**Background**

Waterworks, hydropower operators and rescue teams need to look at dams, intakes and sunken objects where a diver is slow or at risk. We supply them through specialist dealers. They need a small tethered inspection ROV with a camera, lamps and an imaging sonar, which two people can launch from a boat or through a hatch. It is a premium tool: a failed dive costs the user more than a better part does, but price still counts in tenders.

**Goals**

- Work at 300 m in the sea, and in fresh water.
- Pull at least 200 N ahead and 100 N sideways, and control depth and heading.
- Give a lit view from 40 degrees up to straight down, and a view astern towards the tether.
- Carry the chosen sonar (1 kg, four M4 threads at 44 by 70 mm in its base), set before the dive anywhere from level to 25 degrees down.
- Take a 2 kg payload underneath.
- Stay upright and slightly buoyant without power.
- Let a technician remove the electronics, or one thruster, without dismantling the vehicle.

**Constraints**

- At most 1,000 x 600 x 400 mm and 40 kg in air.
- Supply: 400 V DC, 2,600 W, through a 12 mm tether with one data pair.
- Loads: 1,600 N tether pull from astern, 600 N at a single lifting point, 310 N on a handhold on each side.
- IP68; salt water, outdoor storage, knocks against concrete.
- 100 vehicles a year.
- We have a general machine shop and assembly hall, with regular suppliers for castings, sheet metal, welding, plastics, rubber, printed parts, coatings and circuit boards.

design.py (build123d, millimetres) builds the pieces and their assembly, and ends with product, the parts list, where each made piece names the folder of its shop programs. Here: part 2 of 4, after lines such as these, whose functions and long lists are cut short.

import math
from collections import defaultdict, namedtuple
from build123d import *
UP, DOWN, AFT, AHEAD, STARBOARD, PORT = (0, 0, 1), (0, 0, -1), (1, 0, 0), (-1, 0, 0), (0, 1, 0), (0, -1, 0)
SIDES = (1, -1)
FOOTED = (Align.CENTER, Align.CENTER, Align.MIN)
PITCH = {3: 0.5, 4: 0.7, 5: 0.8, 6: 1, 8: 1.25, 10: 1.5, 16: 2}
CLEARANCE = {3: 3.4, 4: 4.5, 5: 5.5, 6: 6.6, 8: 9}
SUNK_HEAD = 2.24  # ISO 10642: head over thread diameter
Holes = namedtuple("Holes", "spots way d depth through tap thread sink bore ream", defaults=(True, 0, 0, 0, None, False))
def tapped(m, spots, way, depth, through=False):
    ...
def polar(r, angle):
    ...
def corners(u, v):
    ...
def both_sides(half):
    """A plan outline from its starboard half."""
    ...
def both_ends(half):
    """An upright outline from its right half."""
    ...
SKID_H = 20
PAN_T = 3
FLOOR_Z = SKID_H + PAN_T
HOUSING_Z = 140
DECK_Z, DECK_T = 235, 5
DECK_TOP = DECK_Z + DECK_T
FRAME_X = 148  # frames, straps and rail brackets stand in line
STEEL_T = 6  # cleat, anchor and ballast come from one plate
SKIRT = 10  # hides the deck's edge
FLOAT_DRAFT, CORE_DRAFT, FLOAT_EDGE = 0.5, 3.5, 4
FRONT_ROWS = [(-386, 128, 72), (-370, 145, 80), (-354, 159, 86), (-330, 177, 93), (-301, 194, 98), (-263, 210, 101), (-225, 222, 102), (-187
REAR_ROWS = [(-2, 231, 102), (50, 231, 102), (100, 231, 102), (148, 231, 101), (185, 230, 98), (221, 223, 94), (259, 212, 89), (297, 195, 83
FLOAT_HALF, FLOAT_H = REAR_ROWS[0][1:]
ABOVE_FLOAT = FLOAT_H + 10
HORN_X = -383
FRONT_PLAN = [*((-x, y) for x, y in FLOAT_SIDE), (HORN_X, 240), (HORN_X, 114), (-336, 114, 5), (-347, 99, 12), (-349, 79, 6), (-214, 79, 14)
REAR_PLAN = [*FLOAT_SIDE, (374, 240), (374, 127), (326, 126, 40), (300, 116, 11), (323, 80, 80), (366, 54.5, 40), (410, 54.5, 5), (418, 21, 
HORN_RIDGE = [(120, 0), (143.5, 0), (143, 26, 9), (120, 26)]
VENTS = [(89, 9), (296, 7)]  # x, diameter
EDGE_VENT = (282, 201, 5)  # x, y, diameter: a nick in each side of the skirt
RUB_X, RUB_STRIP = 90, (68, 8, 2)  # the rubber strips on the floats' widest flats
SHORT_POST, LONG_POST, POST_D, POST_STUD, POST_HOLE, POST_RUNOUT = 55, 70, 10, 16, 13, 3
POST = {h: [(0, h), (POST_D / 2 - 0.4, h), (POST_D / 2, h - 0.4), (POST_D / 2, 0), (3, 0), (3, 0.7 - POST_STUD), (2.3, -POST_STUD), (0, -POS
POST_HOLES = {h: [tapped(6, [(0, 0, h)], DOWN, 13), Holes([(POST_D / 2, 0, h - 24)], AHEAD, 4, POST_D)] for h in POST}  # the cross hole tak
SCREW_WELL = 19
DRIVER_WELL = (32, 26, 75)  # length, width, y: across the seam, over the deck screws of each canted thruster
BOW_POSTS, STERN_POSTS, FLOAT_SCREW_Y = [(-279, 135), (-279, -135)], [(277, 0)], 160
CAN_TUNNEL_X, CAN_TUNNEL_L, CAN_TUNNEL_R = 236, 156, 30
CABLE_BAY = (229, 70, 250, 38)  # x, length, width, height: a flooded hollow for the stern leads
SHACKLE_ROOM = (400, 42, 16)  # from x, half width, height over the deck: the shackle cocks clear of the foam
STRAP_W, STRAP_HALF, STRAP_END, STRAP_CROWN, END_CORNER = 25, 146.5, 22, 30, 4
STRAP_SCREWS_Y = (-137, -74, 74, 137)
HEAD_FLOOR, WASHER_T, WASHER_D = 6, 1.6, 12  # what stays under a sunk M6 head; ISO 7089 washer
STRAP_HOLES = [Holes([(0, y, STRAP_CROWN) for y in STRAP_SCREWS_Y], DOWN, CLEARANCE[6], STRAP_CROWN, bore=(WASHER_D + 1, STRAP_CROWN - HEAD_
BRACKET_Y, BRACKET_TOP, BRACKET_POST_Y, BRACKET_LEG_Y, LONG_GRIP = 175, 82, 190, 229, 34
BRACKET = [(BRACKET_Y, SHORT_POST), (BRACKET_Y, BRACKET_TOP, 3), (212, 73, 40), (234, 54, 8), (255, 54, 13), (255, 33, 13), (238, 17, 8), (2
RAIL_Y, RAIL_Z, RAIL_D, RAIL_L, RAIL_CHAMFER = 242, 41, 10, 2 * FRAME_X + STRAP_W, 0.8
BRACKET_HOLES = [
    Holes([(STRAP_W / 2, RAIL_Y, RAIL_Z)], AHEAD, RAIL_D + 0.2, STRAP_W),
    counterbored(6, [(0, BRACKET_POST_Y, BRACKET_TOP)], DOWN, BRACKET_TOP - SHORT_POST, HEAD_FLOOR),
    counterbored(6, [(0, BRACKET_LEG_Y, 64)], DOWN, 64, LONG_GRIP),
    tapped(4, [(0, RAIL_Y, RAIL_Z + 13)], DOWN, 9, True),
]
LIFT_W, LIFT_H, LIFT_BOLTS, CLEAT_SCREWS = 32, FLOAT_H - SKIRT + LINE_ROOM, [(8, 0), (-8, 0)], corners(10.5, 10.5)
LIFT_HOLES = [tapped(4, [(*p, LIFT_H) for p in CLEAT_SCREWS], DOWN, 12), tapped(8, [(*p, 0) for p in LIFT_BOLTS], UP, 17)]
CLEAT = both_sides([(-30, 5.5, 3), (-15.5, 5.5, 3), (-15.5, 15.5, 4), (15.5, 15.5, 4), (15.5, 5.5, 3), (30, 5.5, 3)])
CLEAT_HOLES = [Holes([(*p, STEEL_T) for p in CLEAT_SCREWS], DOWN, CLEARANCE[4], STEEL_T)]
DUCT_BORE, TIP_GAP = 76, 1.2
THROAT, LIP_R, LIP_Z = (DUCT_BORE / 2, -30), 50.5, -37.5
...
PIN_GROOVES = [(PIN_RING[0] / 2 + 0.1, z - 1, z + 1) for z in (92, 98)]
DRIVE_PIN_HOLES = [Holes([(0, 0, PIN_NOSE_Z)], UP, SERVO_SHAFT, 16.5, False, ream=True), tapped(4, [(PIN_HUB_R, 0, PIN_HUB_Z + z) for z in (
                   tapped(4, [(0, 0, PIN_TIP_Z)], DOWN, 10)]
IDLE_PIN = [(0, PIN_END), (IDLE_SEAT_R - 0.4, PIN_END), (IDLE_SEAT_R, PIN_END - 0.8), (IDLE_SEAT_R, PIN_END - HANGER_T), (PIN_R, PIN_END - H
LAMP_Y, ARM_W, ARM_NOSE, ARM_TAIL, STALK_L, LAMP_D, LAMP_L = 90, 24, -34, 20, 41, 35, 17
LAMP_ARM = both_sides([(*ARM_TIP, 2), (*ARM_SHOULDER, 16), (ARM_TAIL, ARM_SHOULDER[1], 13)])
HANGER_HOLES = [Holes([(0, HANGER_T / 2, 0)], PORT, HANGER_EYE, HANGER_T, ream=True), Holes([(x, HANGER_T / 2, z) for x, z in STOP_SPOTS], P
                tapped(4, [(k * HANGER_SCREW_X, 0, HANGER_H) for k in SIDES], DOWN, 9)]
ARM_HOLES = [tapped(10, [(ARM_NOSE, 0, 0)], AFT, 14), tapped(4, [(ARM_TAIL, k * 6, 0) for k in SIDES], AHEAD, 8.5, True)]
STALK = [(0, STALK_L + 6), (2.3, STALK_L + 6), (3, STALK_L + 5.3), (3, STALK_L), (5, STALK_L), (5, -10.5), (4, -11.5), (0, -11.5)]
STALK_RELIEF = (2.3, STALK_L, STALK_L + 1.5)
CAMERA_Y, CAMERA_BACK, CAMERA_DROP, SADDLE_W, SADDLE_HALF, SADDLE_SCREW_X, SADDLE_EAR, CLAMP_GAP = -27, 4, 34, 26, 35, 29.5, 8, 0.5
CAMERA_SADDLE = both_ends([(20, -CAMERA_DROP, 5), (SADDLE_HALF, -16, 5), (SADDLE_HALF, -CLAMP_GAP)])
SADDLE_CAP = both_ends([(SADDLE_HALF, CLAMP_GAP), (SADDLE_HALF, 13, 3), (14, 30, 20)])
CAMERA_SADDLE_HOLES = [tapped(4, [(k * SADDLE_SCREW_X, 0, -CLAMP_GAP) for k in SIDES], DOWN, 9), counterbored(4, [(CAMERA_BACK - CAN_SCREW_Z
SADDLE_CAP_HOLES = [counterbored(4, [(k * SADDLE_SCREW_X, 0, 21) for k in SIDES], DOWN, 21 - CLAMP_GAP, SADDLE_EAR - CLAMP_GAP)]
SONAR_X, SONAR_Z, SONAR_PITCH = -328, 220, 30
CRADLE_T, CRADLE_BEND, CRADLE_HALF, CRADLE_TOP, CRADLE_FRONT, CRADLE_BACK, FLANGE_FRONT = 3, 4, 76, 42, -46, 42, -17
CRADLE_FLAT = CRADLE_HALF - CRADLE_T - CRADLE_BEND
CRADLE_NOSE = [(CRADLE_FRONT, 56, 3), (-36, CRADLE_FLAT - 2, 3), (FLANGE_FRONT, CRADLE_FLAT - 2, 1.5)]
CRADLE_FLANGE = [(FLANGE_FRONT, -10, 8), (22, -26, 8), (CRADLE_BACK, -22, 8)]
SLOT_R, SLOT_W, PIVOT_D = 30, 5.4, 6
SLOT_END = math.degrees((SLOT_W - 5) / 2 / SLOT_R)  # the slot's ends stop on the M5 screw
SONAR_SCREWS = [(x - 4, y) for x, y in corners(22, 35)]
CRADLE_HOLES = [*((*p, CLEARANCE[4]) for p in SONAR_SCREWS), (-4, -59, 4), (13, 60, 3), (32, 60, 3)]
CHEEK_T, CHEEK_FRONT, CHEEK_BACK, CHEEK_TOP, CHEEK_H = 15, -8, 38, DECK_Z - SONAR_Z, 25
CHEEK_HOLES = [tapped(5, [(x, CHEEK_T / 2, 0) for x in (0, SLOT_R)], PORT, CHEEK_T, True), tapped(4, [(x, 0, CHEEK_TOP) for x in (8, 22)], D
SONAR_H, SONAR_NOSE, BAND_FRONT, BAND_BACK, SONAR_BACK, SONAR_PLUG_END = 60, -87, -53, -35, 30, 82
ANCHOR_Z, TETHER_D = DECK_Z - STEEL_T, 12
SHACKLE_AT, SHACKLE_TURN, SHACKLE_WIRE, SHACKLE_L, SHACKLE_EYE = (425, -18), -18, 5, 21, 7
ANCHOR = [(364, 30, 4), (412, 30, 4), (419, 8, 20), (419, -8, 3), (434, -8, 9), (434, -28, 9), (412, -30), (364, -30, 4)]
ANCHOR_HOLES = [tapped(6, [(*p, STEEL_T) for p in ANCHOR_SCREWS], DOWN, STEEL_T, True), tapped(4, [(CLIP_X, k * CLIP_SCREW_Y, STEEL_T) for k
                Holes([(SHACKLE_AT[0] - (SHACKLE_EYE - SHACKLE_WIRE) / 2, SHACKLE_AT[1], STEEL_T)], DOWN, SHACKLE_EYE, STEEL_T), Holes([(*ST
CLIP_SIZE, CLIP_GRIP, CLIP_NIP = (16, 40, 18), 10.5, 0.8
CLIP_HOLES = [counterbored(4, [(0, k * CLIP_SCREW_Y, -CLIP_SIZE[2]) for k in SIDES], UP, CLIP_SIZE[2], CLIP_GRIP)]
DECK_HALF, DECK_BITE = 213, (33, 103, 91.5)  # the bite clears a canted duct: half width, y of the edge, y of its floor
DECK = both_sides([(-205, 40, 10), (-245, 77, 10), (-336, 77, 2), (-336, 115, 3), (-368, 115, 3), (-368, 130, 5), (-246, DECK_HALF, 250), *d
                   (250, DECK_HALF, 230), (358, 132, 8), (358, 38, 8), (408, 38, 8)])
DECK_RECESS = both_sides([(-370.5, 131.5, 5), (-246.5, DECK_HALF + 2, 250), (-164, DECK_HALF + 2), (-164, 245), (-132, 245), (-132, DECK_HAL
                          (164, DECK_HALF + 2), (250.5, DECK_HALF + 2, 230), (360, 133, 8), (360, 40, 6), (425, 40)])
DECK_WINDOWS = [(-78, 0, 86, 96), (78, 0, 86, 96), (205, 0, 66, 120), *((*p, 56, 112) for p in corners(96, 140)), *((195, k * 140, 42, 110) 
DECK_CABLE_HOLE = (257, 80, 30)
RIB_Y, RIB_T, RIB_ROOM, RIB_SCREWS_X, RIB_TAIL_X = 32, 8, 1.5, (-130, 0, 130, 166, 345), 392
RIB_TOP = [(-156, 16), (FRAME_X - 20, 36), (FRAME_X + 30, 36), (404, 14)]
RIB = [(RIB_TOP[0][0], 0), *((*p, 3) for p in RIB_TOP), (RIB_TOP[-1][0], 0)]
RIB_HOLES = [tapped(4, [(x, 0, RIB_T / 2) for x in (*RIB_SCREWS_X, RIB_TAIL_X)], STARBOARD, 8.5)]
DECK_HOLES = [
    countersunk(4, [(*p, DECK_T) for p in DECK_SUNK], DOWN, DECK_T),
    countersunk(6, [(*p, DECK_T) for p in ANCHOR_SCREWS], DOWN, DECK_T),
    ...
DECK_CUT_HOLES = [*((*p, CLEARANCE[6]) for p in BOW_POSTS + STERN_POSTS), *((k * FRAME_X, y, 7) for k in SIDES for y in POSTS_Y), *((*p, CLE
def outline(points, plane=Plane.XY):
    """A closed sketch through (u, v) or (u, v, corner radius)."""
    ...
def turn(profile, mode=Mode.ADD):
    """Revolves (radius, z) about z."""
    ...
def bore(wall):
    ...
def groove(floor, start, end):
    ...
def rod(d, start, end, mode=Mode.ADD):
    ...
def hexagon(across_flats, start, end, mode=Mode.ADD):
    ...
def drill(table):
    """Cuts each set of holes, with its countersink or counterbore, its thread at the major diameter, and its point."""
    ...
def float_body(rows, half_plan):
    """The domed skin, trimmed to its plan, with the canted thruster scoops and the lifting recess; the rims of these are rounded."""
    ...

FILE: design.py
def deck_recess():
    """The room under the floats for the deck, its ribs and the shackle."""
    roof = [(x, SKIRT + RIB_ROOM + z) for x, z in RIB_TOP]
    (start, low), (end, tail) = roof[0], roof[-1]
    foot, top = RIB_T / 2 + RIB_ROOM + 2, roof[1][1] + 1
    with BuildPart() as channel:
        extrude(outline([(start - 4, 1), (start - 2, low), *roof[1:-1], (end + 2, tail), (end + 4, 1)], Plane.XZ), RIB_T, both=True)
        extrude(outline(both_ends([(foot, 0), (foot - top * math.tan(math.radians(CORE_DRAFT)), top)]), Plane.YZ), end + 5, both=True, mode=Mode.INTERSECT)
    with BuildPart() as recess:
        extrude(outline(DECK_RECESS), SKIRT, taper=CORE_DRAFT)
        with Locations((0, RIB_Y), (0, -RIB_Y)):
            add(channel.part)
        x, half, height = SHACKLE_ROOM
        extrude(outline(both_sides([(x, half, 6), (SHACKLE_AT[0] + 5, half)])), SKIRT + height, taper=CORE_DRAFT)
    return recess.part


def float_seats(x, posts):
    """The deck's recess, the beds of strap and rail brackets at x, and the holes for the posts."""
    add(deck_recess(), mode=Mode.SUBTRACT)
    with Locations((x, 0, SKIRT + LONG_POST)):
        Box(STRAP_W + 1, 2 * STRAP_HALF + 1, FLOAT_H, align=FOOTED, mode=Mode.SUBTRACT)
    with Locations(*((x, k * (BRACKET_Y + 24.5), SKIRT + SHORT_POST) for k in SIDES)):
        Box(STRAP_W + 1, 50, FLOAT_H, align=FOOTED, mode=Mode.SUBTRACT)
    screws = [*posts, *((x, k * FLOAT_SCREW_Y) for k in SIDES)]
    with Locations(*screws):
        rod(SCREW_WELL, SKIRT + SHORT_POST, ABOVE_FLOAT, Mode.SUBTRACT)
    with Locations(*screws, *((x, y) for y in (*STRAP_SCREWS_Y, BRACKET_POST_Y, -BRACKET_POST_Y))):
        rod(POST_HOLE, 0, ABOVE_FLOAT, Mode.SUBTRACT)
    length, width, y = DRIVER_WELL
    with Locations((0, y), (0, -y)):
        Box(length, width, ABOVE_FLOAT, align=FOOTED, mode=Mode.SUBTRACT)


def make_front_float():
    with BuildPart() as part:
        float_body(FRONT_ROWS, FRONT_PLAN)
        for k in SIDES:
            extrude(outline([(k * p[0], *p[1:]) for p in HORN_RIDGE], Plane.YZ.offset(HORN_X)), 40)
        float_seats(-FRAME_X, BOW_POSTS)
    return part.part


def rear_float_rooms():
    """Tunnels for the stern cans, and the flooded bay."""
    with BuildPart() as rooms:
        for can in STERN_CANS.values():
            with BuildSketch(Plane.YZ.offset(CAN_TUNNEL_X)):
                y, z = polar(CAN_TUNNEL_R, CORE_DRAFT)
                middle, axis = can.origin.Y, SKIRT + CAN_FLAT
                foot = y + (axis + z + 5) * math.tan(math.radians(CORE_DRAFT))
                with BuildLine():
                    ThreePointArc((middle + y, axis + z), (middle, axis + CAN_TUNNEL_R), (middle - y, axis + z))
                    Polyline((middle - y, axis + z), (middle - foot, -5), (middle + foot, -5), (middle + y, axis + z))
                make_face()
            extrude(amount=CAN_TUNNEL_L)
        ends = both_sides([(CAN_TUNNEL_X, FLOAT_HALF), (CAN_TUNNEL_X + CAN_TUNNEL_L, FLOAT_HALF)])
        extrude(outline(ends, Plane.XY.offset(-4)), FLOAT_H, taper=CORE_DRAFT, mode=Mode.INTERSECT)  # the tunnels' ends lean like their sides
        x, length, width, height = CABLE_BAY
        with BuildSketch():
            with Locations((x, 0)):
                RectangleRounded(length, width, 14)
        extrude(amount=SKIRT + height, taper=2)
    return rooms.part


def make_rear_float():
    with BuildPart() as part:
        float_body(REAR_ROWS, REAR_PLAN)
        float_seats(FRAME_X, STERN_POSTS)
        add(rear_float_rooms(), mode=Mode.SUBTRACT)
        for x, d in VENTS:
            with Locations((x, 0)):
                rod(d, 0, ABOVE_FLOAT, Mode.SUBTRACT)
        x, y, d = EDGE_VENT
        with Locations((x, y), (x, -y)):
            rod(d, 0, ABOVE_FLOAT, Mode.SUBTRACT)
    return part.part


def make_rub_strip():
    with BuildPart() as part:
        Box(*RUB_STRIP, align=FOOTED)
    return part.part


def float_post(height):
    with BuildPart() as part:
        turn(POST[height])
        drill(POST_HOLES[height])
    return part.part


def make_short_post():
    return float_post(SHORT_POST)


def make_long_post():
    return float_post(LONG_POST)


def strap_section():
    with BuildSketch(Plane.YZ) as section:
        with BuildLine():
            Polyline((-STRAP_HALF, STRAP_END), (-STRAP_HALF, 0), (STRAP_HALF, 0), (STRAP_HALF, STRAP_END))
            ThreePointArc((STRAP_HALF, STRAP_END), (0, STRAP_CROWN), (-STRAP_HALF, STRAP_END))
        make_face()
        fillet(section.vertices().group_by(Axis.Y)[-1], 3)
    return section.sketch


def make_strap():
    with BuildPart() as part:
        extrude(strap_section(), STRAP_W / 2, both=True)
        with BuildSketch():
            RectangleRounded(STRAP_W, 2 * STRAP_HALF, END_CORNER)
        extrude(amount=STRAP_CROWN + 1, mode=Mode.INTERSECT)
        drill(STRAP_HOLES)
    return part.part


def make_rail_bracket():
    with BuildPart() as part:
        extrude(outline(BRACKET, Plane.YZ), STRAP_W / 2, both=True)
        extrude(outline(both_ends([(STRAP_W / 2, BRACKET_Y, END_CORNER), (STRAP_W / 2, RAIL_Y + 2 * RAIL_D)])), BRACKET_TOP + 1, mode=Mode.INTERSECT)
        drill(BRACKET_HOLES)
    return part.part


def make_rail():
    with BuildPart() as part:
        Cylinder(RAIL_D / 2, RAIL_L)
        chamfer(part.edges().filter_by(GeomType.CIRCLE), RAIL_CHAMFER)
    return part.part


def make_lifting_post():
    with BuildPart() as part:
        Box(LIFT_W, LIFT_W, LIFT_H, align=FOOTED)
        drill(LIFT_HOLES)
    return part.part


def make_lifting_cleat():
    with BuildPart() as part:
        extrude(outline(CLEAT), STEEL_T)
        drill(CLEAT_HOLES)
    return part.part


# ---- Frame


def deck_blank():
    with BuildSketch() as blank:
        add(outline(DECK))
        half, edge, deepest = DECK_BITE
        radius = (half**2 + (edge - deepest) ** 2) / (2 * (edge - deepest))
        with Locations(*((0, k * (deepest + radius)) for k in SIDES)):
            Circle(radius, mode=Mode.SUBTRACT)
        for x, y, length, width in DECK_WINDOWS:
            with Locations((x, y)):
                RectangleRounded(length, width, 12, mode=Mode.SUBTRACT)
        for x, y, d in DECK_CUT_HOLES:
            with Locations((x, y)):
                Circle(d / 2, mode=Mode.SUBTRACT)
    return blank.sketch


def make_deck():
    with BuildPart() as part:
        extrude(deck_blank(), DECK_T)
        drill(DECK_HOLES)
    return part.part


def make_deck_rib():
    with BuildPart() as part:
        extrude(outline(RIB), RIB_T)
        drill(RIB_HOLES)
    return part.part


def saddled(points, radius, plane, windows=()):
    """An outline with a round seat about the origin."""
    with BuildSketch(plane) as section:
        add(outline(points))
        Circle(radius, mode=Mode.SUBTRACT)
        for u, v, d in windows:
            with Locations((u, v), (-u, v)):
                Circle(d / 2, mode=Mode.SUBTRACT)
    return section.sketch


def make_upper_frame():
    with BuildPart() as part:
        extrude(saddled(UPPER_FRAME, SADDLE_R, Plane.YZ), FRAME_T / 2, both=True)
        drill(UPPER_FRAME_HOLES)
    return part.part


def make_lower_frame():
    with BuildPart() as part:
        extrude(saddled(LOWER_FRAME, SADDLE_R, Plane.YZ, [FRAME_WINDOW]), FRAME_T / 2, both=True)
        drill(LOWER_FRAME_HOLES)
    return part.part


def make_saddle_liner():
    with BuildPart() as part:
        with BuildSketch(Plane.XZ.rotated((0, 0, -LINER_ANGLE / 2))):
            with Locations((SADDLE_R - LINER_T / 2, 0)):
                Rectangle(LINER_T, FRAME_T)
        revolve(axis=Axis.Z, revolution_arc=LINER_ANGLE)
    return part.part


def pan_form(inset):
    """The lower hull as a solid, inset from its outer skin."""
    with BuildPart() as form:
        with BuildSketch(Plane.XY.offset(PAN_H)):
            add(outline(PAN_PLAN))
            if inset:
                offset(amount=-inset)
        extrude(amount=inset - PAN_H, taper=PAN_DRAFT)
        fillet(form.faces().sort_by(Axis.Z)[0].edges(), PAN_BILGE - inset)
    return form.part


def pan_openings():
    with BuildSketch() as openings:
        add(outline(PAN_OPENING))
        add(outline(BOW_WINDOW))
        with Locations(*SCALLOPS):
            Circle(SCALLOP_R)
    return openings.sketch


def make_lower_hull():
    with BuildPart() as part:
        add(pan_form(0))
        add(pan_form(PAN_T), mode=Mode.SUBTRACT)
        extrude(pan_openings(), PAN_H, mode=Mode.SUBTRACT)
        drill(PAN_HOLES)
    return part.part


def make_skid():
    with BuildPart() as part:
        extrude(outline(SKID, Plane.XZ), SKID_W / 2, both=True)
        drill(SKID_HOLES)
    return part.part


def bottom_plate_blank():
    with BuildSketch() as blank:
        with Locations((PLATE_X, 0)):
            RectangleRounded(*PLATE_SIZE)
        with Locations(*((x, 0) for x in DRAINS_X)):
            SlotOverall(*DRAIN_SLOT, rotation=90, mode=Mode.SUBTRACT)
    return blank.sketch


def make_bottom_plate():
    with BuildPart() as part:
        extrude(bottom_plate_blank(), PLATE_T)
        drill(PLATE_HOLES)
    return part.part


def make_ballast_plate():
    with BuildPart() as part:
        with BuildSketch():
            RectangleRounded(*BALLAST_SIZE)
            with Locations((BALLAST_BOLT, 0), (-BALLAST_BOLT, 0)):
                SlotOverall(36, 7, mode=Mode.SUBTRACT)  # it slides sideways for trim
        extrude(amount=STEEL_T)
    return part.part


def make_tether_anchor():
    with BuildPart() as part:
        extrude(outline(ANCHOR), STEEL_T)
        drill(ANCHOR_HOLES)
    return part.part


def tether_clip_section():
    with BuildSketch(Plane.YZ) as section:
        add(outline(both_ends([(CLIP_SIZE[1] / 2, 0), (CLIP_SIZE[1] / 2, -CLIP_SIZE[2], 2)])))
        SlotCenterPoint((0, 0), (0, CLIP_NIP - TETHER_D / 2), TETHER_D, mode=Mode.SUBTRACT)
    return section.sketch


def make_tether_clip():
    with BuildPart() as part:
        extrude(tether_clip_section(), CLIP_SIZE[0] / 2, both=True)
        drill(CLIP_HOLES)
    return part.part


# ---- Thruster


def foil(r, z, chord, thickness, angle):
    """A streamlined section at radius r that works both ways, set at an angle to the plane of rotation."""
    with BuildSketch(Plane((r, 0, z), (0, *polar(1, angle)), AFT)) as section:
        with BuildLine():
            for k in SIDES:
                ThreePointArc((-chord / 2, k * BLADE_EDGE / 2), (0, k * thickness / 2), (chord / 2, k * BLADE_EDGE / 2))
                Line((k * chord / 2, BLADE_EDGE / 2), (k * chord / 2, -BLADE_EDGE / 2))
        make_face()
    return section.sketch


def make_duct():
    with BuildPart() as arm:
        extrude(outline(DUCT_ARM, Plane.XZ), ARM_T[0], both=True)
        extrude(outline(both_ends([(ARM_T[0] / 2, THROAT[1] + 1), (ARM_T[1] / 2, COVER_Z)]), Plane.YZ), LIP_R, mode=Mode.INTERSECT)
    with BuildPart() as pad:
        with BuildSketch(Plane((PAD_X, 0, PAD_Z), STARBOARD, AFT)):
            square = 2 * PAD_SCREWS[0][0]
            Rectangle(square + BOSS_RIB, square + BOSS_RIB)
            Rectangle(square - BOSS_RIB, square - BOSS_RIB, mode=Mode.SUBTRACT)
            with Locations(*PAD_SCREWS):
                Circle(BOSS_D / 2)
        extrude(amount=-19, taper=-0.7)
        bore([(40, 0), (40, -34), (LIP_R, LIP_Z - 1)])
    with BuildPart() as part:
        turn(DUCT)
        with PolarLocations(0, 4, start_angle=45):
            add(arm.part)
        turn(DUCT_HUB)
        add(pad.part)
        extrude(outline(both_ends([(MOTOR_LEAD / 2 + 1, COVER_Z), (MOTOR_LEAD / 2 + 0.5, POD_Z - 1, 2)]), Plane.YZ), POD_R + 5, both=True, mode=Mode.SUBTRACT)  # the lead leaves toward the pad or away from it
        drill([Holes([(PAD_X, y, PAD_Z + z) for y, z in PAD_SCREWS], AHEAD, INSERT_D, 13.5), Holes([(*p, POD_Z) for p in POD_SCREWS], UP, CLEARANCE[3], POD_GRIP)])
    return part.part


def make_right_propeller():
    with BuildPart() as blade:
        loft([foil(r, BLADE_Z, chord, thickness, math.degrees(math.atan(PROP_PITCH / (2 * math.pi * r)))) for r, chord, thickness in BLADE_SECTIONS])
        Cylinder(DUCT_BORE / 2 - TIP_GAP, 100, rotation=(0, 0, 180), mode=Mode.INTERSECT)
    with BuildPart() as part:
        turn(PROP_HUB)
        with PolarLocations(0, BLADES, start_angle=60):
            add(blade.part)
        with BuildSketch(Plane.YZ):
            SlotCenterPoint((0, PROP_FOOT_Z), (0, PROP_PIN_Z - 0.1), PIN_D + 0.2)  # the drive pin's slot
        extrude(amount=PROP_PIN_L / 2 + 0.5, both=True, mode=Mode.SUBTRACT)
    return part.part


def make_left_propeller():
    right = make_right_propeller()
    with BuildPart() as part:
        mirror(right, Plane.XZ)
    return part.part


def make_cone_nut():
    with BuildPart() as part:
        turn(CONE_NUT)
        with Locations(*((0, k * (NUT_FLATS / 2 + 5), NUT_FLAT_Z) for k in SIDES)):
            Box(30, 10, NUT_L, align=FOOTED, mode=Mode.SUBTRACT)
        drill(NUT_HOLES)
    return part.part


def make_motor_base():
    with BuildPart() as part:
        turn(MOTOR_BASE)
        groove(*BASE_RELIEF)
        drill(BASE_HOLES)
    return part.part


def make_rotor_hub():
    with BuildPart() as part:
        turn(ROTOR_HUB)
        drill(HUB_HOLES)
    return part.part


def make_thruster_shaft():
    with BuildPart() as part:
        turn(SHAFT)
        groove(*SHAFT_RELIEF)
        drill(SHAFT_HOLES)
    return part.part


def make_motor_cover():
    with BuildPart() as part:
        turn(MOTOR_COVER)
        bore(COVER_BORE)
        with PolarLocations(FLUTE_R, FLUTES, start_angle=180 / FLUTES):
            rod(FLUTE_W, FLUTE_Z, NOSE_Z, Mode.SUBTRACT)
        drill(COVER_HOLES)
    return part.part


def make_thruster_bracket():
    with BuildPart() as part:
        extrude(outline([(WEDGE_X0, 30), (WEDGE_X0, WEDGE_STEP), (PAD_X, WEDGE_STEP), (PAD_X, WEDGE_FOOT), (WEDGE_X1, WEDGE_FOOT), (WEDGE_X1, 30)], Plane.XZ), WEDGE_W / 2, both=True)
        split(bisect_by=WEDGE_TOP, keep=Keep.BOTTOM)
        drill(WEDGE_HOLES)
    return part.part


def make_thruster_foot():
    with BuildPart() as part:
        extrude(outline(FOOT), DECK_T)
        drill(FOOT_HOLES)
    return part.part


def make_stator():
    """Nine wound teeth potted in epoxy, with the outlet of their three tails."""
    with BuildPart() as part:
        rod(STATOR_D, STATOR_Z, STATOR_Z - STATOR_L)
        with Locations((0, 0, STATOR_Z - STATOR_L)):
            with PolarLocations(STATOR_D / 2, 9, start_angle=20):
                Box(3, 1.6, STATOR_L, align=FOOTED, mode=Mode.SUBTRACT)
        with Locations((OUTLET_R, 0)):
            rod(5, STATOR_Z, OUTLET_Z)
        rod(STATOR_BORE, STATOR_Z, STATOR_Z - STATOR_L, Mode.SUBTRACT)
    return part.part


def make_magnet_rotor():
    """A steel sleeve with twelve coated magnets."""
    with BuildPart() as part:
        rod(MAGNET_D, MAGNET_Z, STATOR_Z)
        rod(MAGNET_BORE, MAGNET_Z, STATOR_Z, Mode.SUBTRACT)
        with Locations((0, 0, STATOR_Z - STATOR_L)):
            with PolarLocations(MAGNET_BORE / 2, 12, start_angle=15):
                Box(3, 1.2, STATOR_L, align=FOOTED, mode=Mode.SUBTRACT)
    return part.part


def make_shaft_collar():
    with BuildPart() as part:
        rod(COLLAR_D, 0, COLLAR_L)
        rod(SHAFT_D, 0, COLLAR_L, Mode.SUBTRACT)
        drill([tapped(4, [(COLLAR_D / 2, 0, COLLAR_L / 2)], AHEAD, 6, True)])
    return part.part


def make_bush(shaft, flange):
    with BuildPart() as part:
        r, seat = shaft / 2 + 0.03, shaft / 2 + BUSH_WALL  # pressed in, the bore is E10
        turn([(r, BUSH_FLANGE_T), (flange / 2, BUSH_FLANGE_T), (flange / 2, 0), (seat, 0), (seat, 1.8 - BUSH_L), (seat - 0.45, BUSH_FLANGE_T - BUSH_L), (r, BUSH_FLANGE_T - BUSH_L)])
    return part.part


# ---- Pressure housing and electronics


def make_pressure_tube():
    with BuildPart() as part:
        Cylinder(TUBE_R, 2 * TUBE_HALF)
        bore(both_sides([(r, TUBE_HALF + z) for r, z in TUBE_MOUTH]))
        drill(TUBE_HOLES)
    return part.part


def make_end_cap():
    with BuildPart() as part:
        turn(END_CAP)
        bore([(CAP_RECESS_R, CAP_SPIGOT), (CAP_RECESS_R, CAP_FLOOR)])
        for seat in CAP_GROOVES:
            groove(*seat)
        with Locations(*((k * (PRY_R + 5), 0) for k in SIDES)):
            Box(10, TUBE_R, PRY_H, align=FOOTED, mode=Mode.SUBTRACT)
        drill(CAP_HOLES)
    return part.part


def disc_blank(windows):
    with BuildSketch() as blank:
        Circle(DISC_R)
        for window in (LOWER_WINDOW, *windows):
            add(outline(window), mode=Mode.SUBTRACT)
        with Locations(*((k * TAB_Y, TRAY_Z + TRAY_T / 2) for k in SIDES)):
            Rectangle(TAB_W + 1, TRAY_T + 1, mode=Mode.SUBTRACT)
    return blank.sketch


def make_rear_disc():
    with BuildPart() as part:
        extrude(disc_blank(REAR_WINDOWS), DISC_T)
        drill(REAR_DISC_HOLES)
    return part.part

def make_front_disc():
    with BuildPart() as part:
        extrude(disc_blank(FRONT_WINDOWS), DISC_T)
        drill(FRONT_DISC_HOLES)
    return part.part


def tray_blank():
    with BuildSketch() as blank:
        add(outline(TRAY))
        with Locations(*((0, k * MODULE_Y) for k in SIDES)):
            RectangleRounded(*TRAY_WINDOW, 5, mode=Mode.SUBTRACT)
    return blank.sketch


def make_tray():
    with BuildPart() as part:
        extrude(tray_blank(), TRAY_T)
        drill(TRAY_HOLES)
    return part.part


def make_tie_rod():
    with BuildPart() as part:
        turn(TIE_ROD)
        drill(ROD_HOLES)
    return part.part


def make_heat_spreader():
    with BuildPart() as part:
        with BuildSketch(Plane.YZ):
            Circle(SPREADER_R)
            with Locations((0, SPREADER_Z)):
                Rectangle(2 * SPREADER_HALF, SPREADER_R, align=(Align.CENTER, Align.MAX), mode=Mode.INTERSECT)
            with Locations((0, SPREADER_Z)):
                Rectangle(WEB_T, TRAY_Z - SPREADER_Z, align=(Align.CENTER, Align.MIN))
        extrude(amount=DISC_X, both=True)
        drill(SPREADER_HOLES)
    return part.part


def make_presser_sleeve():
    with BuildPart() as part:
        turn(both_sides([(ROD_D / 2, PRESSER_L / 2), (PRESSER_D / 2 - 1.5, PRESSER_L / 2), (PRESSER_D / 2, PRESSER_L / 2 - 3)]))
    return part.part


def make_gap_pad():
    with BuildPart() as part:
        Box(*GAP_PAD, align=FOOTED)
    return part.part


def make_mating_half(nose):
    """Half of the blind-mate connector: the cap's has a tapered nose, the chassis's the pocket for it."""
    length, width = MATE_SIZE
    ears = [(y, 0, 0) for y, _ in MATE_SPOTS]
    with BuildPart() as part:
        with BuildSketch():
            SlotCenterToCenter(2 * ears[1][0], 12)
        extrude(amount=MATE_FLANGE)
        Box(length, width, MATE_H, align=FOOTED)
        with BuildSketch(Plane.XY.offset(MATE_H)):
            Rectangle(length - 4 - 2 * nose, width - 4 - 2 * nose)
        if nose:
            extrude(amount=MATE_ENTRY, taper=10)
        else:
            extrude(amount=-MATE_ENTRY, mode=Mode.SUBTRACT)
        drill([Holes(ears, UP, CLEARANCE[4], MATE_FLANGE)])
    return part.part


def bare_board(size):
    with BuildPart() as part:
        with BuildSketch():
            Rectangle(*size)
            with Locations(*board_holes(size)):
                Circle(BOARD_HOLE / 2, mode=Mode.SUBTRACT)
        extrude(amount=BOARD_T)
    return part.part


def make_driver_board():
    return bare_board(DRIVER_SIZE)


def make_power_board():
    return bare_board(POWER_SIZE)


def make_control_board():
    return bare_board(CONTROL_SIZE)


def make_module(name):
    """A cased electronic unit on a base plate."""
    size = MODULES[name][0]
    with BuildPart() as part:
        Box(*size, MODULE_FOOT, align=FOOTED)
        Box(size[0], size[1] - 16, MODULE_FOOT + 8, align=FOOTED)
        drill([Holes([(*p, 0) for p in module_holes(size)], UP, CLEARANCE[3], MODULE_FOOT)])
    return part.part


def ring_seat(ring):
    r = (ring[0] + ring[1]) / 2
    turn([(r - 1, 0), (r + 1, 0), (r + 1, RING_SEAT), (r - 1, RING_SEAT)], Mode.SUBTRACT)


def make_port_fitting(nose_d, length, lead=0):
    """Penetrator, socket, plug or sensor for an M10 port, sealed by an O-ring under its hexagon."""
    with BuildPart() as part:
        rod(10, 0, -GLAND_THREAD)
        hexagon(16, 0, PORT_HEX_H)
        turn([(0, PORT_HEX_H), (nose_d / 2, PORT_HEX_H), (nose_d / 2, length, 1.5), (0, length)])
        ring_seat(GLAND_RING)
        if lead:
            rod(lead, -GLAND_THREAD, length, Mode.SUBTRACT)
            rod(SEAL_D, SEAL_Z, SEAL_Z + SEAL_L, Mode.SUBTRACT)
    return part.part


def make_port_plug():
    with BuildPart() as part:
        turn([(0, PORT_SOCKET_L), (PORT_NOSE / 2, PORT_SOCKET_L), (PORT_NOSE / 2, PORT_HEX_H + 1), (8, PORT_HEX_H + 1), (8, 22, 1), (6, 23), (4.5, PORT_PLUG_L), (0, PORT_PLUG_L)])
    return part.part


def make_bulkhead_socket():
    with BuildPart() as part:
        turn([(0, -18), (8, -18), (8, 0), (18, 0), (18, SOCKET_FLANGE, 1), (12, SOCKET_FLANGE), (12, SOCKET_L), (0, SOCKET_L)])
        ring_seat(SOCKET_RING)
    return part.part


def make_cable_plug():
    with BuildPart() as part:
        turn([(0, SOCKET_L), (12, SOCKET_L), (12, SOCKET_FLANGE + 1), (16, SOCKET_FLANGE + 1), (16, 30, 2), (11, 32), (9, PLUG_L, 1), (0, PLUG_L)])
    return part.part


def make_earth_lug():
    with BuildPart() as part:
        rod(8, 0, LUG_T)
        extrude(outline(both_sides([(0, 4), (4, 4), (8, 1.5)])), LUG_T)
        with Locations(Plane((0, 0, LUG_TUBE / 2 + 0.1), z_dir=AFT)):
            rod(LUG_TUBE, LUG_REACH - 7, LUG_REACH)
        rod(4.3, 0, LUG_T, Mode.SUBTRACT)
    return part.part


def make_grommet():
    r = DECK_CABLE_HOLE[2] / 2
    with BuildPart() as part:
        turn(both_sides([(r - 3, DECK_T / 2 + 2.2, 1.5), (r + 3.5, DECK_T / 2 + 2.2, 1.5), (r + 3.5, DECK_T / 2), (r, DECK_T / 2)]))
    return part.part


def make_ring(bore_d, outside, height):
    with BuildPart() as part:
        rod(outside, 0, height)
        rod(bore_d, 0, height, Mode.SUBTRACT)
    return part.part


# ---- Camera and lamp cans


def make_can():
    with BuildPart() as part:
        turn(CAN)
        groove(*CAN_RELIEF)
        rod(CAN_BORE, CAN_FLOOR, CAN_FACE, Mode.SUBTRACT)
        with BuildSketch(Plane.XY.offset(CAN_FACE)):
            Circle((sum(CAN_RING) + CAN_GROOVE_W) / 2)
            Circle((sum(CAN_RING) - CAN_GROOVE_W) / 2, mode=Mode.SUBTRACT)
        extrude(amount=-CAN_GROOVE_DEPTH, mode=Mode.SUBTRACT)
        with Locations((CAN_FLAT + 5, 0)):
            Box(10, 30, CAN_SHOULDER, align=FOOTED, mode=Mode.SUBTRACT)
        drill(CAN_HOLES)
    return part.part


def make_bezel():
    with BuildPart() as part:
        turn(BEZEL)
        bore(BEZEL_BORE)
    return part.part


def make_dome():
    with BuildPart() as part:
        with Locations((0, 0, DOME_CENTRE)):
            Sphere(DOME_R, arc_size1=0, align=FOOTED)
        rod(GLASS_D, 0, GLASS_T)
        with Locations((0, 0, DOME_CENTRE)):
            Sphere(DOME_R - DOME_WALL, mode=Mode.SUBTRACT)
    return part.part


def make_lamp_window():
    with BuildPart() as part:
        rod(GLASS_D, 0, GLASS_T)
        rod(2 * DOME_R, 0, GLASS_T + 2.5)
    return part.part


def make_can_insert(front):
    """A camera or LED unit on a round foot; front is its outline beyond the stem."""
    with BuildPart() as part:
        turn([(0, 0), (CAN_BORE / 2 - 0.3, 0), (CAN_BORE / 2 - 0.3, MODULE_FOOT), (7, MODULE_FOOT), *front])
        Box(*UNIT_HEADER, align=(Align.CENTER, Align.CENTER, Align.MAX))
        drill([Holes([(0, k * MODULE_SCREW_Y, 0) for k in SIDES], UP, CLEARANCE[3], MODULE_FOOT)])
    return part.part


# ---- Camera head


def make_tilt_housing():
    with BuildPart() as part:
        turn(TILT_HOUSING)
        bore(TILT_BORE)
        with Locations((TILT_PORT_X + 5, 0, TILT_PORT_Z)):
            Box(10, 30, TILT_PORT_FLAT, mode=Mode.SUBTRACT)
        with Locations((0, TILT_PORT_X + 5, TILT_ANODE_Z)):
            Box(30, 10, ANODE_D + 2, mode=Mode.SUBTRACT)
        drill(TILT_HOUSING_HOLES)
    return part.part


def make_tilt_cap():
    with BuildPart() as part:
        turn(TILT_CAP)
        groove(*TILT_GROOVE)
        bore(TILT_CAP_BORE)
        bore(BUSH_SEAT)
        drill(TILT_CAP_HOLES)
    return part.part


def make_motor_plate():
    with BuildPart() as part:
        rod(2 * MOTOR_PLATE_R, 0, MOTOR_PLATE_T)
        drill(MOTOR_PLATE_HOLES)
    return part.part


def make_tilt_motor():
    with BuildPart() as part:
        turn([(0, -SERVO_L), (10, -SERVO_L), (10, -62), (12.2, -62), (12.2, -34), (SERVO_D / 2, -34), (SERVO_D / 2, 0), (SERVO_BOSS / 2, 0), (SERVO_BOSS / 2, 2.5), (0, 2.5)])
        rod(SERVO_SHAFT + 0.04, -10, 3, Mode.SUBTRACT)
        with Locations(*SERVO_SCREWS):
            rod(3, 0, -6, Mode.SUBTRACT)
    return part.part


def make_tilt_motor_shaft():
    with BuildPart() as part:
        rod(SERVO_SHAFT - 0.02, -10, SERVO_SHAFT_L)
        with Locations((SERVO_FLAT + 0.5, 0, 4)):
            Box(1, SERVO_SHAFT, SERVO_SHAFT_L, align=FOOTED, mode=Mode.SUBTRACT)
    return part.part


def make_tilt_drive_pin():
    with BuildPart() as part:
        turn(DRIVE_PIN)
        for seat in PIN_GROOVES:
            groove(*seat)
        with BuildSketch(Plane.XY.offset(CLUTCH_Z)):
            Circle(PIN_HUB_R)
            RegularPolygon((CLUTCH_HEX - HEX_PLAY) / 2, 6, major_radius=False, mode=Mode.SUBTRACT)
        extrude(amount=HANGER_T, mode=Mode.SUBTRACT)
        drill(DRIVE_PIN_HOLES)
    return part.part


def make_clutch_hub():
    with BuildPart() as part:
        turn(CLUTCH_HUB)
        hexagon(CLUTCH_HEX, CLUTCH_Z, PIN_END, Mode.SUBTRACT)
    return part.part


def make_tilt_idle_pin():
    with BuildPart() as part:
        turn(IDLE_PIN)
    return part.part


def make_hanger():
    with BuildPart() as part:
        extrude(outline(HANGER, Plane.XZ), HANGER_T / 2, both=True)
        drill(HANGER_HOLES)
    return part.part


def make_lamp_arm():
    with BuildPart() as part:
        extrude(saddled(LAMP_ARM, TRUNNION_R, Plane.XZ), ARM_W / 2, both=True)
        drill(ARM_HOLES)
    return part.part


def make_lamp_stalk():
    with BuildPart() as part:
        turn(STALK)
        groove(*STALK_RELIEF)
    return part.part


def make_bow_lamp():
    with BuildPart() as part:
        turn([(0, 7.5), (3, 7.5), (3, 0), (LAMP_D / 2, 0, 1), (LAMP_D / 2, LAMP_L, 1), (14, LAMP_L), (14, LAMP_L - 4), (0, LAMP_L - 4)])
    return part.part


def make_bow_lamp_lens():
    with BuildPart() as part:
        rod(28, LAMP_L - 4, LAMP_L - 0.5)
    return part.part


def make_camera_saddle():
    with BuildPart() as part:
        extrude(saddled(CAMERA_SADDLE, TILT_R, Plane.XZ), SADDLE_W / 2, both=True)
        drill(CAMERA_SADDLE_HOLES)
    return part.part


def make_saddle_cap():
    with BuildPart() as part:
        extrude(saddled(SADDLE_CAP, TILT_R, Plane.XZ), SADDLE_W / 2, both=True)
        drill(SADDLE_CAP_HOLES)
    return part.part


# ---- Sonar


def cradle_flange_cuts():
    with BuildSketch() as cuts:
        Circle(PIVOT_D / 2 + 0.1)
        with BuildLine(mode=Mode.PRIVATE) as path:
            CenterArc((0, 0), SLOT_R, SLOT_END - SONAR_PITCH, SONAR_PITCH - 2 * SLOT_END)
        SlotArc(path.edge(), SLOT_W)
    return cuts.sketch


def make_sonar_cradle():
    inner, under = CRADLE_HALF - CRADLE_T, CRADLE_TOP - CRADLE_T
    with BuildPart() as part:
        extrude(outline(both_ends([(CRADLE_HALF, CRADLE_TOP, CRADLE_BEND + CRADLE_T), (CRADLE_HALF, -30), (inner, -30), (inner, under, CRADLE_BEND)]), Plane.YZ), 50, both=True)
        extrude(outline([(FLANGE_FRONT, 50), *CRADLE_FLANGE, (CRADLE_BACK, 50)], Plane.XZ), 80, both=True, mode=Mode.INTERSECT)
        extrude(outline(both_sides([*CRADLE_NOSE, (FLANGE_FRONT, CRADLE_FLAT), (0, CRADLE_FLAT)]), Plane.XY.offset(under)), CRADLE_T)
        extrude(Plane.XZ * cradle_flange_cuts(), 80, both=True, mode=Mode.SUBTRACT)
        drill([Holes([(x, y, under)], UP, d, CRADLE_T) for x, y, d in CRADLE_HOLES])
    return part.part


def make_sonar_cheek():
    with BuildPart() as part:
        with Locations(((CHEEK_FRONT + CHEEK_BACK) / 2, 0, CHEEK_TOP - CHEEK_H / 2)):
            Box(CHEEK_BACK - CHEEK_FRONT, CHEEK_T, CHEEK_H)
        drill(CHEEK_HOLES)
    return part.part


def sonar_section(x, half, low, high, radius):
    return outline(both_ends([(half, low, radius), (half, high, radius)]), Plane.YZ.offset(x))


def make_sonar():
    with BuildPart() as part:
        loft([sonar_section(BAND_BACK, 53, 0, SONAR_H - 1, 9), sonar_section(-25, 52, 0, SONAR_H - 9, 8), sonar_section(SONAR_BACK, 50, 0, SONAR_H - 11, 7)], ruled=True)
        fillet(part.faces().sort_by(Axis.X)[-1].edges(), 4)
        extrude(outline([(BAND_BACK, 40), (BAND_BACK, SONAR_H), (-24, SONAR_H - 5, 8), (SONAR_BACK + 3, SONAR_H - 7, 5), (SONAR_BACK + 3, 40)], Plane.XZ), 4, both=True)
        with Locations(*SONAR_SCREWS):
            rod(4, 0, 10, Mode.SUBTRACT)
        with Locations(Plane((SONAR_BACK, 0, SONAR_H / 2 - 4), z_dir=AFT)):
            rod(14, 0, 12)
    return part.part


def make_sonar_band():
    with BuildPart() as part:
        extrude(sonar_section(BAND_FRONT, 57, 0, SONAR_H + 2, 12), BAND_BACK - BAND_FRONT)
        fillet([e for face in part.faces().filter_by(Axis.X) for e in face.edges()], 3)
    return part.part


def make_sonar_transducer():
    with BuildPart() as part:
        loft([sonar_section(SONAR_NOSE, 56, 6, SONAR_H - 8, 4), sonar_section(-79, 56, 4, SONAR_H - 3, 6), sonar_section(-61, 56, 2, SONAR_H - 1, 8), sonar_section(BAND_FRONT, 54, 3, SONAR_H - 2, 10)], ruled=True)
        with Locations((SONAR_NOSE, 0, SONAR_H - 10)):
            Box(14, 4, 10, align=FOOTED, mode=Mode.SUBTRACT)  # a notch marks the middle beam
    return part.part


def make_sonar_plug():
    length = SONAR_PLUG_END - SONAR_BACK
    with BuildPart() as part:
        turn([(0, 12), (7, 12), (7, 1), (9, 1), (9, 12), (11, 13), (11, length - 13), (9, length - 12), (9, length), (0, length)])
        hexagon(19, length - 11, length - 1)
    return part.part


# ---- Standard parts


def make_shackle():
    jaw = (STEEL_T + SHACKLE_WIRE) / 2 + 2
    with BuildPart() as part:
        with BuildLine(Plane.XZ):
            Line((0, jaw), (SHACKLE_L, jaw))
            ThreePointArc((SHACKLE_L, jaw), (SHACKLE_L + jaw, 0), (SHACKLE_L, -jaw))
            Line((SHACKLE_L, -jaw), (0, -jaw))
        with BuildSketch(Plane.YZ):
            with Locations((0, jaw)):
                Circle(SHACKLE_WIRE / 2)
        sweep()
        for k in SIDES:
            rod(11, k * (jaw - 3), k * (jaw + 3))
        rod(SHACKLE_WIRE, -jaw - 3, jaw + 3, Mode.SUBTRACT)
    return part.part


def make_shackle_pin():
    reach = (STEEL_T + SHACKLE_WIRE) / 2 + 5
    with BuildPart() as part:
        turn([(0, -reach), (SHACKLE_WIRE / 2, -reach), (SHACKLE_WIRE / 2, reach), (4.5, reach), (4.5, reach + 4, 1.5), (0, reach + 4)])
    return part.part


def make_screw(kind, m, length):
    tip = [(0, -length), (0.4 * m, -length), (m / 2, 0.1 * m - length)]
    head = {"Cap": {3: 5.5, 4: 7, 5: 8.5, 6: 10, 8: 13}[m], "Button": {3: 5.7, 4: 7.6, 6: 10.5}.get(m), "Sunk": SUNK_HEAD * m, "Set": m}[kind] / 2
    top = {"Cap": m, "Button": 0.55 * m}.get(kind, 0)
    shape = {"Cap": [(m / 2, 0), (head, 0), (head, 0.9 * m), (head - 0.1 * m, top)], "Button": [(m / 2, 0), (head, 0), (head, 0.1 * m), (0.75 * head, 0.42 * m, 0.5 * m), (0.42 * head, top)],
             "Sunk": [(m / 2, m / 2 - head), (head, 0)], "Set": [(head, 0)]}[kind]
    key = {"Cap": {3: 2.5, 4: 3, 5: 4, 6: 5, 8: 6}[m], "Set": m / 2}.get(kind) or {3: 2, 4: 2.5, 6: 4}[m]
    with BuildPart() as part:
        turn([*tip, *shape, (0, top)])
        hexagon(key, top, top - (0.55 if kind == "Cap" else 0.4) * m, Mode.SUBTRACT)
    return part.part


def make_shoulder_screw(m, stud, d, shoulder):
    with BuildPart() as part:
        top = shoulder + 0.75 * d
        turn([(0, -stud), (m / 2, -stud), (m / 2, 0), (d / 2, 0), (d / 2, shoulder), (d / 2 + 2, shoulder), (d / 2 + 2, top, 0.5), (0, top)])
        hexagon(d / 2, shoulder + 2, top, Mode.SUBTRACT)
    return part.part


def make_nut(m, across_flats, height, collar=0):
    with BuildPart() as part:
        hexagon(across_flats, 0, height)
        if collar:
            rod(across_flats - 0.8, height, height + collar)
        rod(m, 0, height + collar, Mode.SUBTRACT)
    return part.part


def make_standoff(m, across_flats, length, stud, depth):
    with BuildPart() as part:
        rod(1.18 * across_flats, 0, length)
        chamfer(part.edges().filter_by(GeomType.CIRCLE), 0.08 * across_flats)
        with BuildSketch():
            RegularPolygon(across_flats / 2, 6, major_radius=False, rotation=30)
        extrude(amount=length, mode=Mode.INTERSECT)
        rod(m, length, length - depth, Mode.SUBTRACT)
        rod(m - 1.3 * PITCH[m], 0, -1.5 * PITCH[m])
        rod(m, -1.5 * PITCH[m], -stud)
        chamfer(part.edges().group_by(Axis.Z)[0], 0.6 * PITCH[m])
    return part.part


def make_pin(d, length):
    with BuildPart() as part:
        rod(d, 0, length)
        chamfer(part.edges().filter_by(GeomType.CIRCLE), 0.3)
    return part.part


def make_o_ring(bore_d, cord):
    with BuildPart() as part:
        Torus((bore_d + cord) / 2, cord / 2)
    return part.part


# ---- Where each copy goes, in the order of assembly

at, bodies, joins, joints, drives = defaultdict(list), defaultdict(list, frame=[]), [], [], []


def spot(point, z=UP, x=None):
    return Plane(point, x_dir=x, z_dir=z).location


def last(piece, back=0):
    return f"{piece}-{len(at[piece]) - back}"


def put(piece, *places, way=UP, travel=45, body="frame", join=None):
    """Places copies of a piece and gives the steps that fit them; way is where each comes from, in its own frame."""
    steps = {}
    for place in places:
        at[piece].append(place)
        bodies[body].append(last(piece))
        if join:
            joins.append([last(piece), *join])
        source = tuple(round(v, 4) + 0.0 for v in (place * Pos(way)).position - place.position)
        steps.setdefault(source, {"put": [], "from": source, "travel": travel})["put"].append(last(piece))
    return list(steps.values())


def group(name, steps, way, travel):
    return [{"group": name, "steps": steps}, {"put": ["@" + name], "from": tuple(way), "travel": travel}]


def screws_into(holes, place, grip):
    """Screw places over a set of tapped holes, through so much metal."""
    return [place * spot(Vector(p) - Vector(holes.way) * grip, -Vector(holes.way)) for p in holes.spots]


def thruster(name, plane, hand, lead_turn):
    duct, rotor = plane.location, name + " rotor"
    pod = duct * Rot(0, 0, lead_turn)
    steps = put("Motor base", pod)
    steps += put("Thruster stator", pod, way=DOWN, travel=70, join=(last("Motor base"), "glue"))
    steps += put("Shaft bush", duct * Pos(0, 0, PILOT_Z), duct * spot((0, 0, TUBE_END_Z), DOWN), join=(last("Motor base"), "press"))
    turning = put("Rotor hub", duct, body=rotor)
    turning += put("Thruster shaft", duct, body=rotor, join=(last("Rotor hub"), "press"))
    turning += put("Hub pin", duct * spot((-HUB_PIN_L / 2, 0, HUB_PIN_Z), AFT), body=rotor, join=(last("Rotor hub"), "press"))
    turning += put("Thruster rotor", duct, travel=140, body=rotor, join=(last("Rotor hub"), "glue"))
    steps += group(rotor, turning, -plane.z_dir, 135)
    steps += put("Shaft collar", duct * Pos(0, 0, COLLAR_Z), travel=60, body=rotor)
    steps += put("Set screw M4x4", duct * spot((SHAFT_D / 2 + 4, 0, COLLAR_Z + COLLAR_L / 2), AFT), body=rotor)
    steps += put("Propeller pin", duct * spot((-PROP_PIN_L / 2, 0, PROP_PIN_Z), AFT), body=rotor, join=(last("Thruster shaft"), "press"))
    steps += put("Motor cover", duct, way=DOWN, travel=80)
    # The knurled inserts are pressed in hot
    steps += group(name + " duct", put("Duct", duct) + put("Insert", *(duct * spot((PAD_X, y, PAD_Z + z), AFT) for y, z in PAD_SCREWS), join=(last("Duct"), "press")), plane.z_dir, 75)
    steps += put("Cap screw M3x10", *screws_into(BASE_HOLES[1], duct, POD_GRIP), travel=75)
    steps += put(hand + " propeller", duct, travel=50, body=rotor)
    steps += put("Cone nut", duct * Pos(0, 0, PROP_TOP_Z), body=rotor)
    joints.append({"name": name, "type": "hinge", "on": "frame", "moves": rotor, "at": tuple(plane.from_local_coords((0, 0, BLADE_Z))), "axis": tuple(plane.z_dir)})
    drives.append({"joint": name, "by": [last("Thruster stator"), last("Thruster rotor")], "rated": 0.9, "peak": 1.6, "speed": 21600})
    return steps


HAND = {1: "Right", -1: "Left"}
# What stands in each cap's ports, by angle. The signal sockets share one pin-out, so that a wrong lead does no harm
CAP_FITTINGS = {1: {"Thruster socket": (0, 45, 135, 180), "Signal socket": (90, 315), "Blanking plug": (225, 270)},
                -1: {"Thruster socket": (0, 180), "Signal socket": (45, 90, 225, 315), "Depth sensor": (135,), "Vacuum vent plug": (270,)}}
ON_DECK, IN_HOUSING, TILT, PITCH_AXIS = Pos(0, 0, DECK_TOP), Pos(0, 0, HOUSING_Z), Pos(TILT_X, 0, TILT_Z), Pos(SONAR_X, 0, SONAR_Z)
FRAMES = [Pos(k * FRAME_X, 0, HOUSING_Z) for k in SIDES]
CAPS = {k: spot((k * TUBE_HALF, 0, HOUSING_Z), (k, 0, 0), (0, k, 0)) for k in SIDES}
DISCS = {k: spot((k * DISC_X, 0, HOUSING_Z), (k, 0, 0), (0, k, 0)) for k in SIDES}
CONTROL = DISCS[-1] * Pos(0, CONTROL_Z, DISC_T + BOARD_LIFT)
FRAME_LUG, CAP_LUG = FRAMES[0] * spot((FRAME_T / 2, *BOND_SPOT), AFT, UP), CAPS[1] * Rot(0, 0, BOND_ANGLE) * Pos(BOND_R, 0, CAP_FLANGE)
INNER_LUGS = {k: CAPS[k] * spot((*EARTH_SPOT, CAP_FLOOR), DOWN, AFT) for k in SIDES}
SPREADER_LUGS = {k: IN_HOUSING * spot(p, UP, PORT) for k, p in SPREADER_STUDS.items()}
CAP_HALF, CHASSIS_HALF = CAPS[-1] * spot((0, MATE_Z, CAP_FLOOR), DOWN, AFT), DISCS[-1] * Pos(0, MATE_Z, DISC_T)
TILT_AXIS = TILT * spot((0, 0, 0), STARBOARD, AFT)
BOW_CAN = TILT * spot((CAMERA_BACK, CAMERA_Y, -CAMERA_DROP - CAN_FLAT), AHEAD, UP)


def earth_stud(place):
    return put("Earth lug", place, travel=20) + put("Lock washer", place * Pos(0, 0, LUG_T), travel=20) + put("Button screw M4x10", place * Pos(0, 0, LUG_T + LOCK_WASHER_T), travel=20)


def anode(place, body="frame"):
    """The screw clamps the anode's cast-in sleeve, and stays tight as the zinc wastes."""
    seat = place * Pos(0, 0, ANODE_H)
    return put("Anode", place, body=body) + put("Lock washer", seat, body=body) + put("Cap screw M4x16", seat * Pos(0, 0, LOCK_WASHER_T), body=body)


def lined(frame, place, side):
    return put(frame, place) + put("Saddle liner", place * spot((0, 0, 0), AFT, side), way=AHEAD, travel=90, join=(last(frame), "glue"))


def keel():
    steps = put("Lower hull", Pos(0, 0, SKID_H))
    for place in FRAMES:
        steps += lined("Lower frame", place, DOWN)
    steps += earth_stud(FRAME_LUG) + anode(FRAMES[1] * spot((FRAME_T / 2, *BOND_SPOT), AFT))
    steps += put("Skid", *(Pos(0, k * SKID_Y, 0) for k in SIDES), way=DOWN)
    plate = Pos(0, 0, FLOOR_Z - PLATE_T)
    steps += put("Bottom plate", plate, way=DOWN)
    under_skids = [spot((*p, SKID_H - SKID_GRIP), DOWN) for p in corners(FRAME_X, SKID_Y)]
    under_plate = [plate * spot((k * FRAME_X, y, 0), DOWN) for k in SIDES for y in PLATE_SCREWS_Y]
    stacks = [(x, k * BALLAST_BOLT, plates) for x, plates in BALLAST.items() for k in SIDES if plates]
    under_ballast = [plate * spot((x, y, 0), DOWN) for x, y, _ in stacks]
    steps += put("Wide washer", *under_skids, *under_plate, *under_ballast)
    steps += put("Button screw M6x25", *(p * Pos(0, 0, WASHER_T) for p in under_skids))
    steps += put("Button screw M6x20", *(p * Pos(0, 0, WASHER_T) for p in under_plate))
    for layer in range(max(BALLAST.values())):
        steps += put("Ballast plate", *(Pos(x, 0, FLOOR_Z + layer * STEEL_T) * Rot(0, 0, 90) for x, plates in BALLAST.items() if layer < plates))
    steps += put("Button screw M6x40", *(p * Pos(0, 0, WASHER_T) for p in under_ballast))
    return steps + put("Lock nut", *(Pos(x, y, FLOOR_Z + plates * STEEL_T) for x, y, plates in stacks))


def port_fittings(piece, *places, body="frame"):
    steps = put("Port O-ring", *(p * Pos(0, 0, RING_SEAT / 2) for p in places), body=body)
    for place in places:
        steps += put(piece, place, body=body)
        if piece == "Signal penetrator":
            steps[-1]["put"] += put("Signal lead seal", place * Pos(0, 0, SEAL_Z), body=body)[0]["put"]
    return steps


def end_cap(k, socket):
    face = CAPS[k] * Pos(0, 0, CAP_FLANGE)
    steps = put("End cap", CAPS[k])
    for _, start, end in CAP_GROOVES:
        steps += put("Cap O-ring", CAPS[k] * Pos(0, 0, (start + end) / 2), way=DOWN)
    for piece, angles in CAP_FITTINGS[k].items():
        steps += port_fittings(piece, *(face * Pos(PORTS[a]) for a in angles))
    steps += put("Socket O-ring", face * Pos(0, 0, RING_SEAT / 2)) + put(socket, face)
    return steps + anode(face * Pos(0, ANODE_Y)) + earth_stud(INNER_LUGS[k])

def mating_half(piece, place):
    return put(piece, place) + put("Cap screw M4x12", *(place * Pos(y, 0, MATE_FLANGE) for y, _ in MATE_SPOTS))


def boards(piece, size, *places):
    holes = [p * Pos(h) for p in places for h in board_holes(size)]
    return put("Board standoff", *(h * Pos(0, 0, -BOARD_LIFT) for h in holes), travel=20) + put(piece, *places, travel=20) + put("Button screw M3x5", *(h * Pos(0, 0, BOARD_T) for h in holes), travel=20)


def chassis():
    steps = end_cap(1, "Bulkhead socket") + put("Chassis standoff", *(CAPS[1] * spot((*p, CAP_FLOOR), DOWN) for p in STAY_SPOTS))
    rack = put("Heat spreader", IN_HOUSING) + earth_stud(SPREADER_LUGS[1]) + earth_stud(SPREADER_LUGS[-1])
    for name, (_, spots) in MODULES.items():
        rack += put(name, *(IN_HOUSING * Pos(*p, SPREADER_Z) for p in spots))
    rack += put("Cap screw M3x16", *(IN_HOUSING * Pos(p) * Pos(0, 0, MODULE_FOOT) for p in MODULE_SCREWS))
    tray = IN_HOUSING * Pos(0, 0, TRAY_Z + TRAY_T)
    rack += put("Tray", IN_HOUSING * Pos(0, 0, TRAY_Z)) + put("Cap screw M3x10", *(tray * Pos(x, 0) for x in WEB_SCREWS_X))
    rack += put("Rear disc", DISCS[1]) + put("Cap screw M4x16", *screws_into(SPREADER_HOLES[1], IN_HOUSING, DISC_T))
    for k, p in zip(SIDES, ROD_SPOTS):
        place = IN_HOUSING * spot((0, *p), AFT)
        sleeved = put("Tie rod", place) + put("Presser sleeve", *(place * spot((0, 0, i * (DISC_X - PRESSER_L / 2 - 1)), (0, 0, i)) for i in SIDES), join=(last("Tie rod"), "glue"))
        rack += group(SIDE_NAME[k] + " tie rod", sleeved, AHEAD, 40) + put("Cap screw M4x16", DISCS[1] * Pos(*p, DISC_T))
    steps += group("converter rack", rack, AHEAD, 60) + put("Chassis screw", *(DISCS[1] * spot((*p, DISC_T), DOWN) for p in STAY_SPOTS))
    steps += put("Gap pad", *(tray * Pos(x, y) * Pos(GAP_PAD_AT) for x, y, size in TRAY_BOARDS if size == DRIVER_SIZE), join=("Tray-1", "glue"))
    for piece, wanted in (("Driver board", DRIVER_SIZE), ("Power board", POWER_SIZE)):
        steps += boards(piece, wanted, *(tray * Pos(x, y, BOARD_LIFT) for x, y, size in TRAY_BOARDS if size == wanted))
    steps += put("Front disc", DISCS[-1]) + put("Cap screw M4x16", *(DISCS[-1] * Pos(p) for p in FRONT_DISC_HOLES[0].spots))
    return steps + mating_half("Chassis connector", CHASSIS_HALF) + boards("Control board", CONTROL_SIZE, CONTROL)


def pressure_housing():
    """Chassis and front cap are wired on the bench, and the closed housing is tested under vacuum before any outer lead is plugged in."""
    steps = put("Pressure tube", IN_HOUSING * spot((0, 0, 0), AFT, STARBOARD)) + group("chassis", chassis(), AFT, 400)
    steps += group("front cap", end_cap(-1, "Sonar socket") + mating_half("Cap connector", CAP_HALF), AHEAD, 50)
    for cap in CAPS.values():
        seats = [cap * spot((*polar(TUBE_R, a), CAP_SCREW_Z), (*polar(1, a), 0)) for a in CAP_SCREW_ANGLES]
        steps += put("Lock washer", *seats) + put("Button screw M4x10", *(p * Pos(0, 0, LOCK_WASHER_T) for p in seats))  # the washers bond the tube to the caps' earth and anodes
    return steps + earth_stud(CAP_LUG)


def outer_plugs():
    """The front ones come down through the bow's cut-out, beside the sonar's plug."""
    steps = []
    for k, main in zip(SIDES, ("Cable plug", "Sonar lead plug")):
        plugs = [(kind + " plug", PORTS[a]) for kind in ("Thruster", "Signal") for a in CAP_FITTINGS[k][kind + " socket"]]
        for piece, (u, v) in [*plugs, (main, (0, 0))]:
            steps += put(piece, CAPS[k] * Pos(u, v, CAP_FLANGE), travel=20)
            if k == -1:
                steps[-1] = {"put": [last(piece)], "path": [(-26, 0, 0), (0, u - math.copysign(45, u), 0), (0, 0, 260)]}
    return steps


def can(place, unit, glass, body="frame"):
    steps = put("Can", place, body=body) + port_fittings("Signal penetrator", place * spot((0, 0, 0), DOWN), body=body)
    steps += put("Unit standoff", *screws_into(CAN_HOLES[2], place, 0), travel=60, body=body) + put(unit, place * Pos(0, 0, CAN_FLOOR + UNIT_LIFT), travel=50, body=body)
    steps += put("Cap screw M3x16", *screws_into(CAN_HOLES[2], place, UNIT_LIFT + MODULE_FOOT), travel=65, body=body)
    steps += put("Can O-ring", place * Pos(0, 0, (GLASS_Z + CAN_FACE - CAN_GROOVE_DEPTH) / 2), body=body)
    return steps + put(glass, place * Pos(0, 0, GLASS_Z), body=body) + put("Bezel", place, body=body)
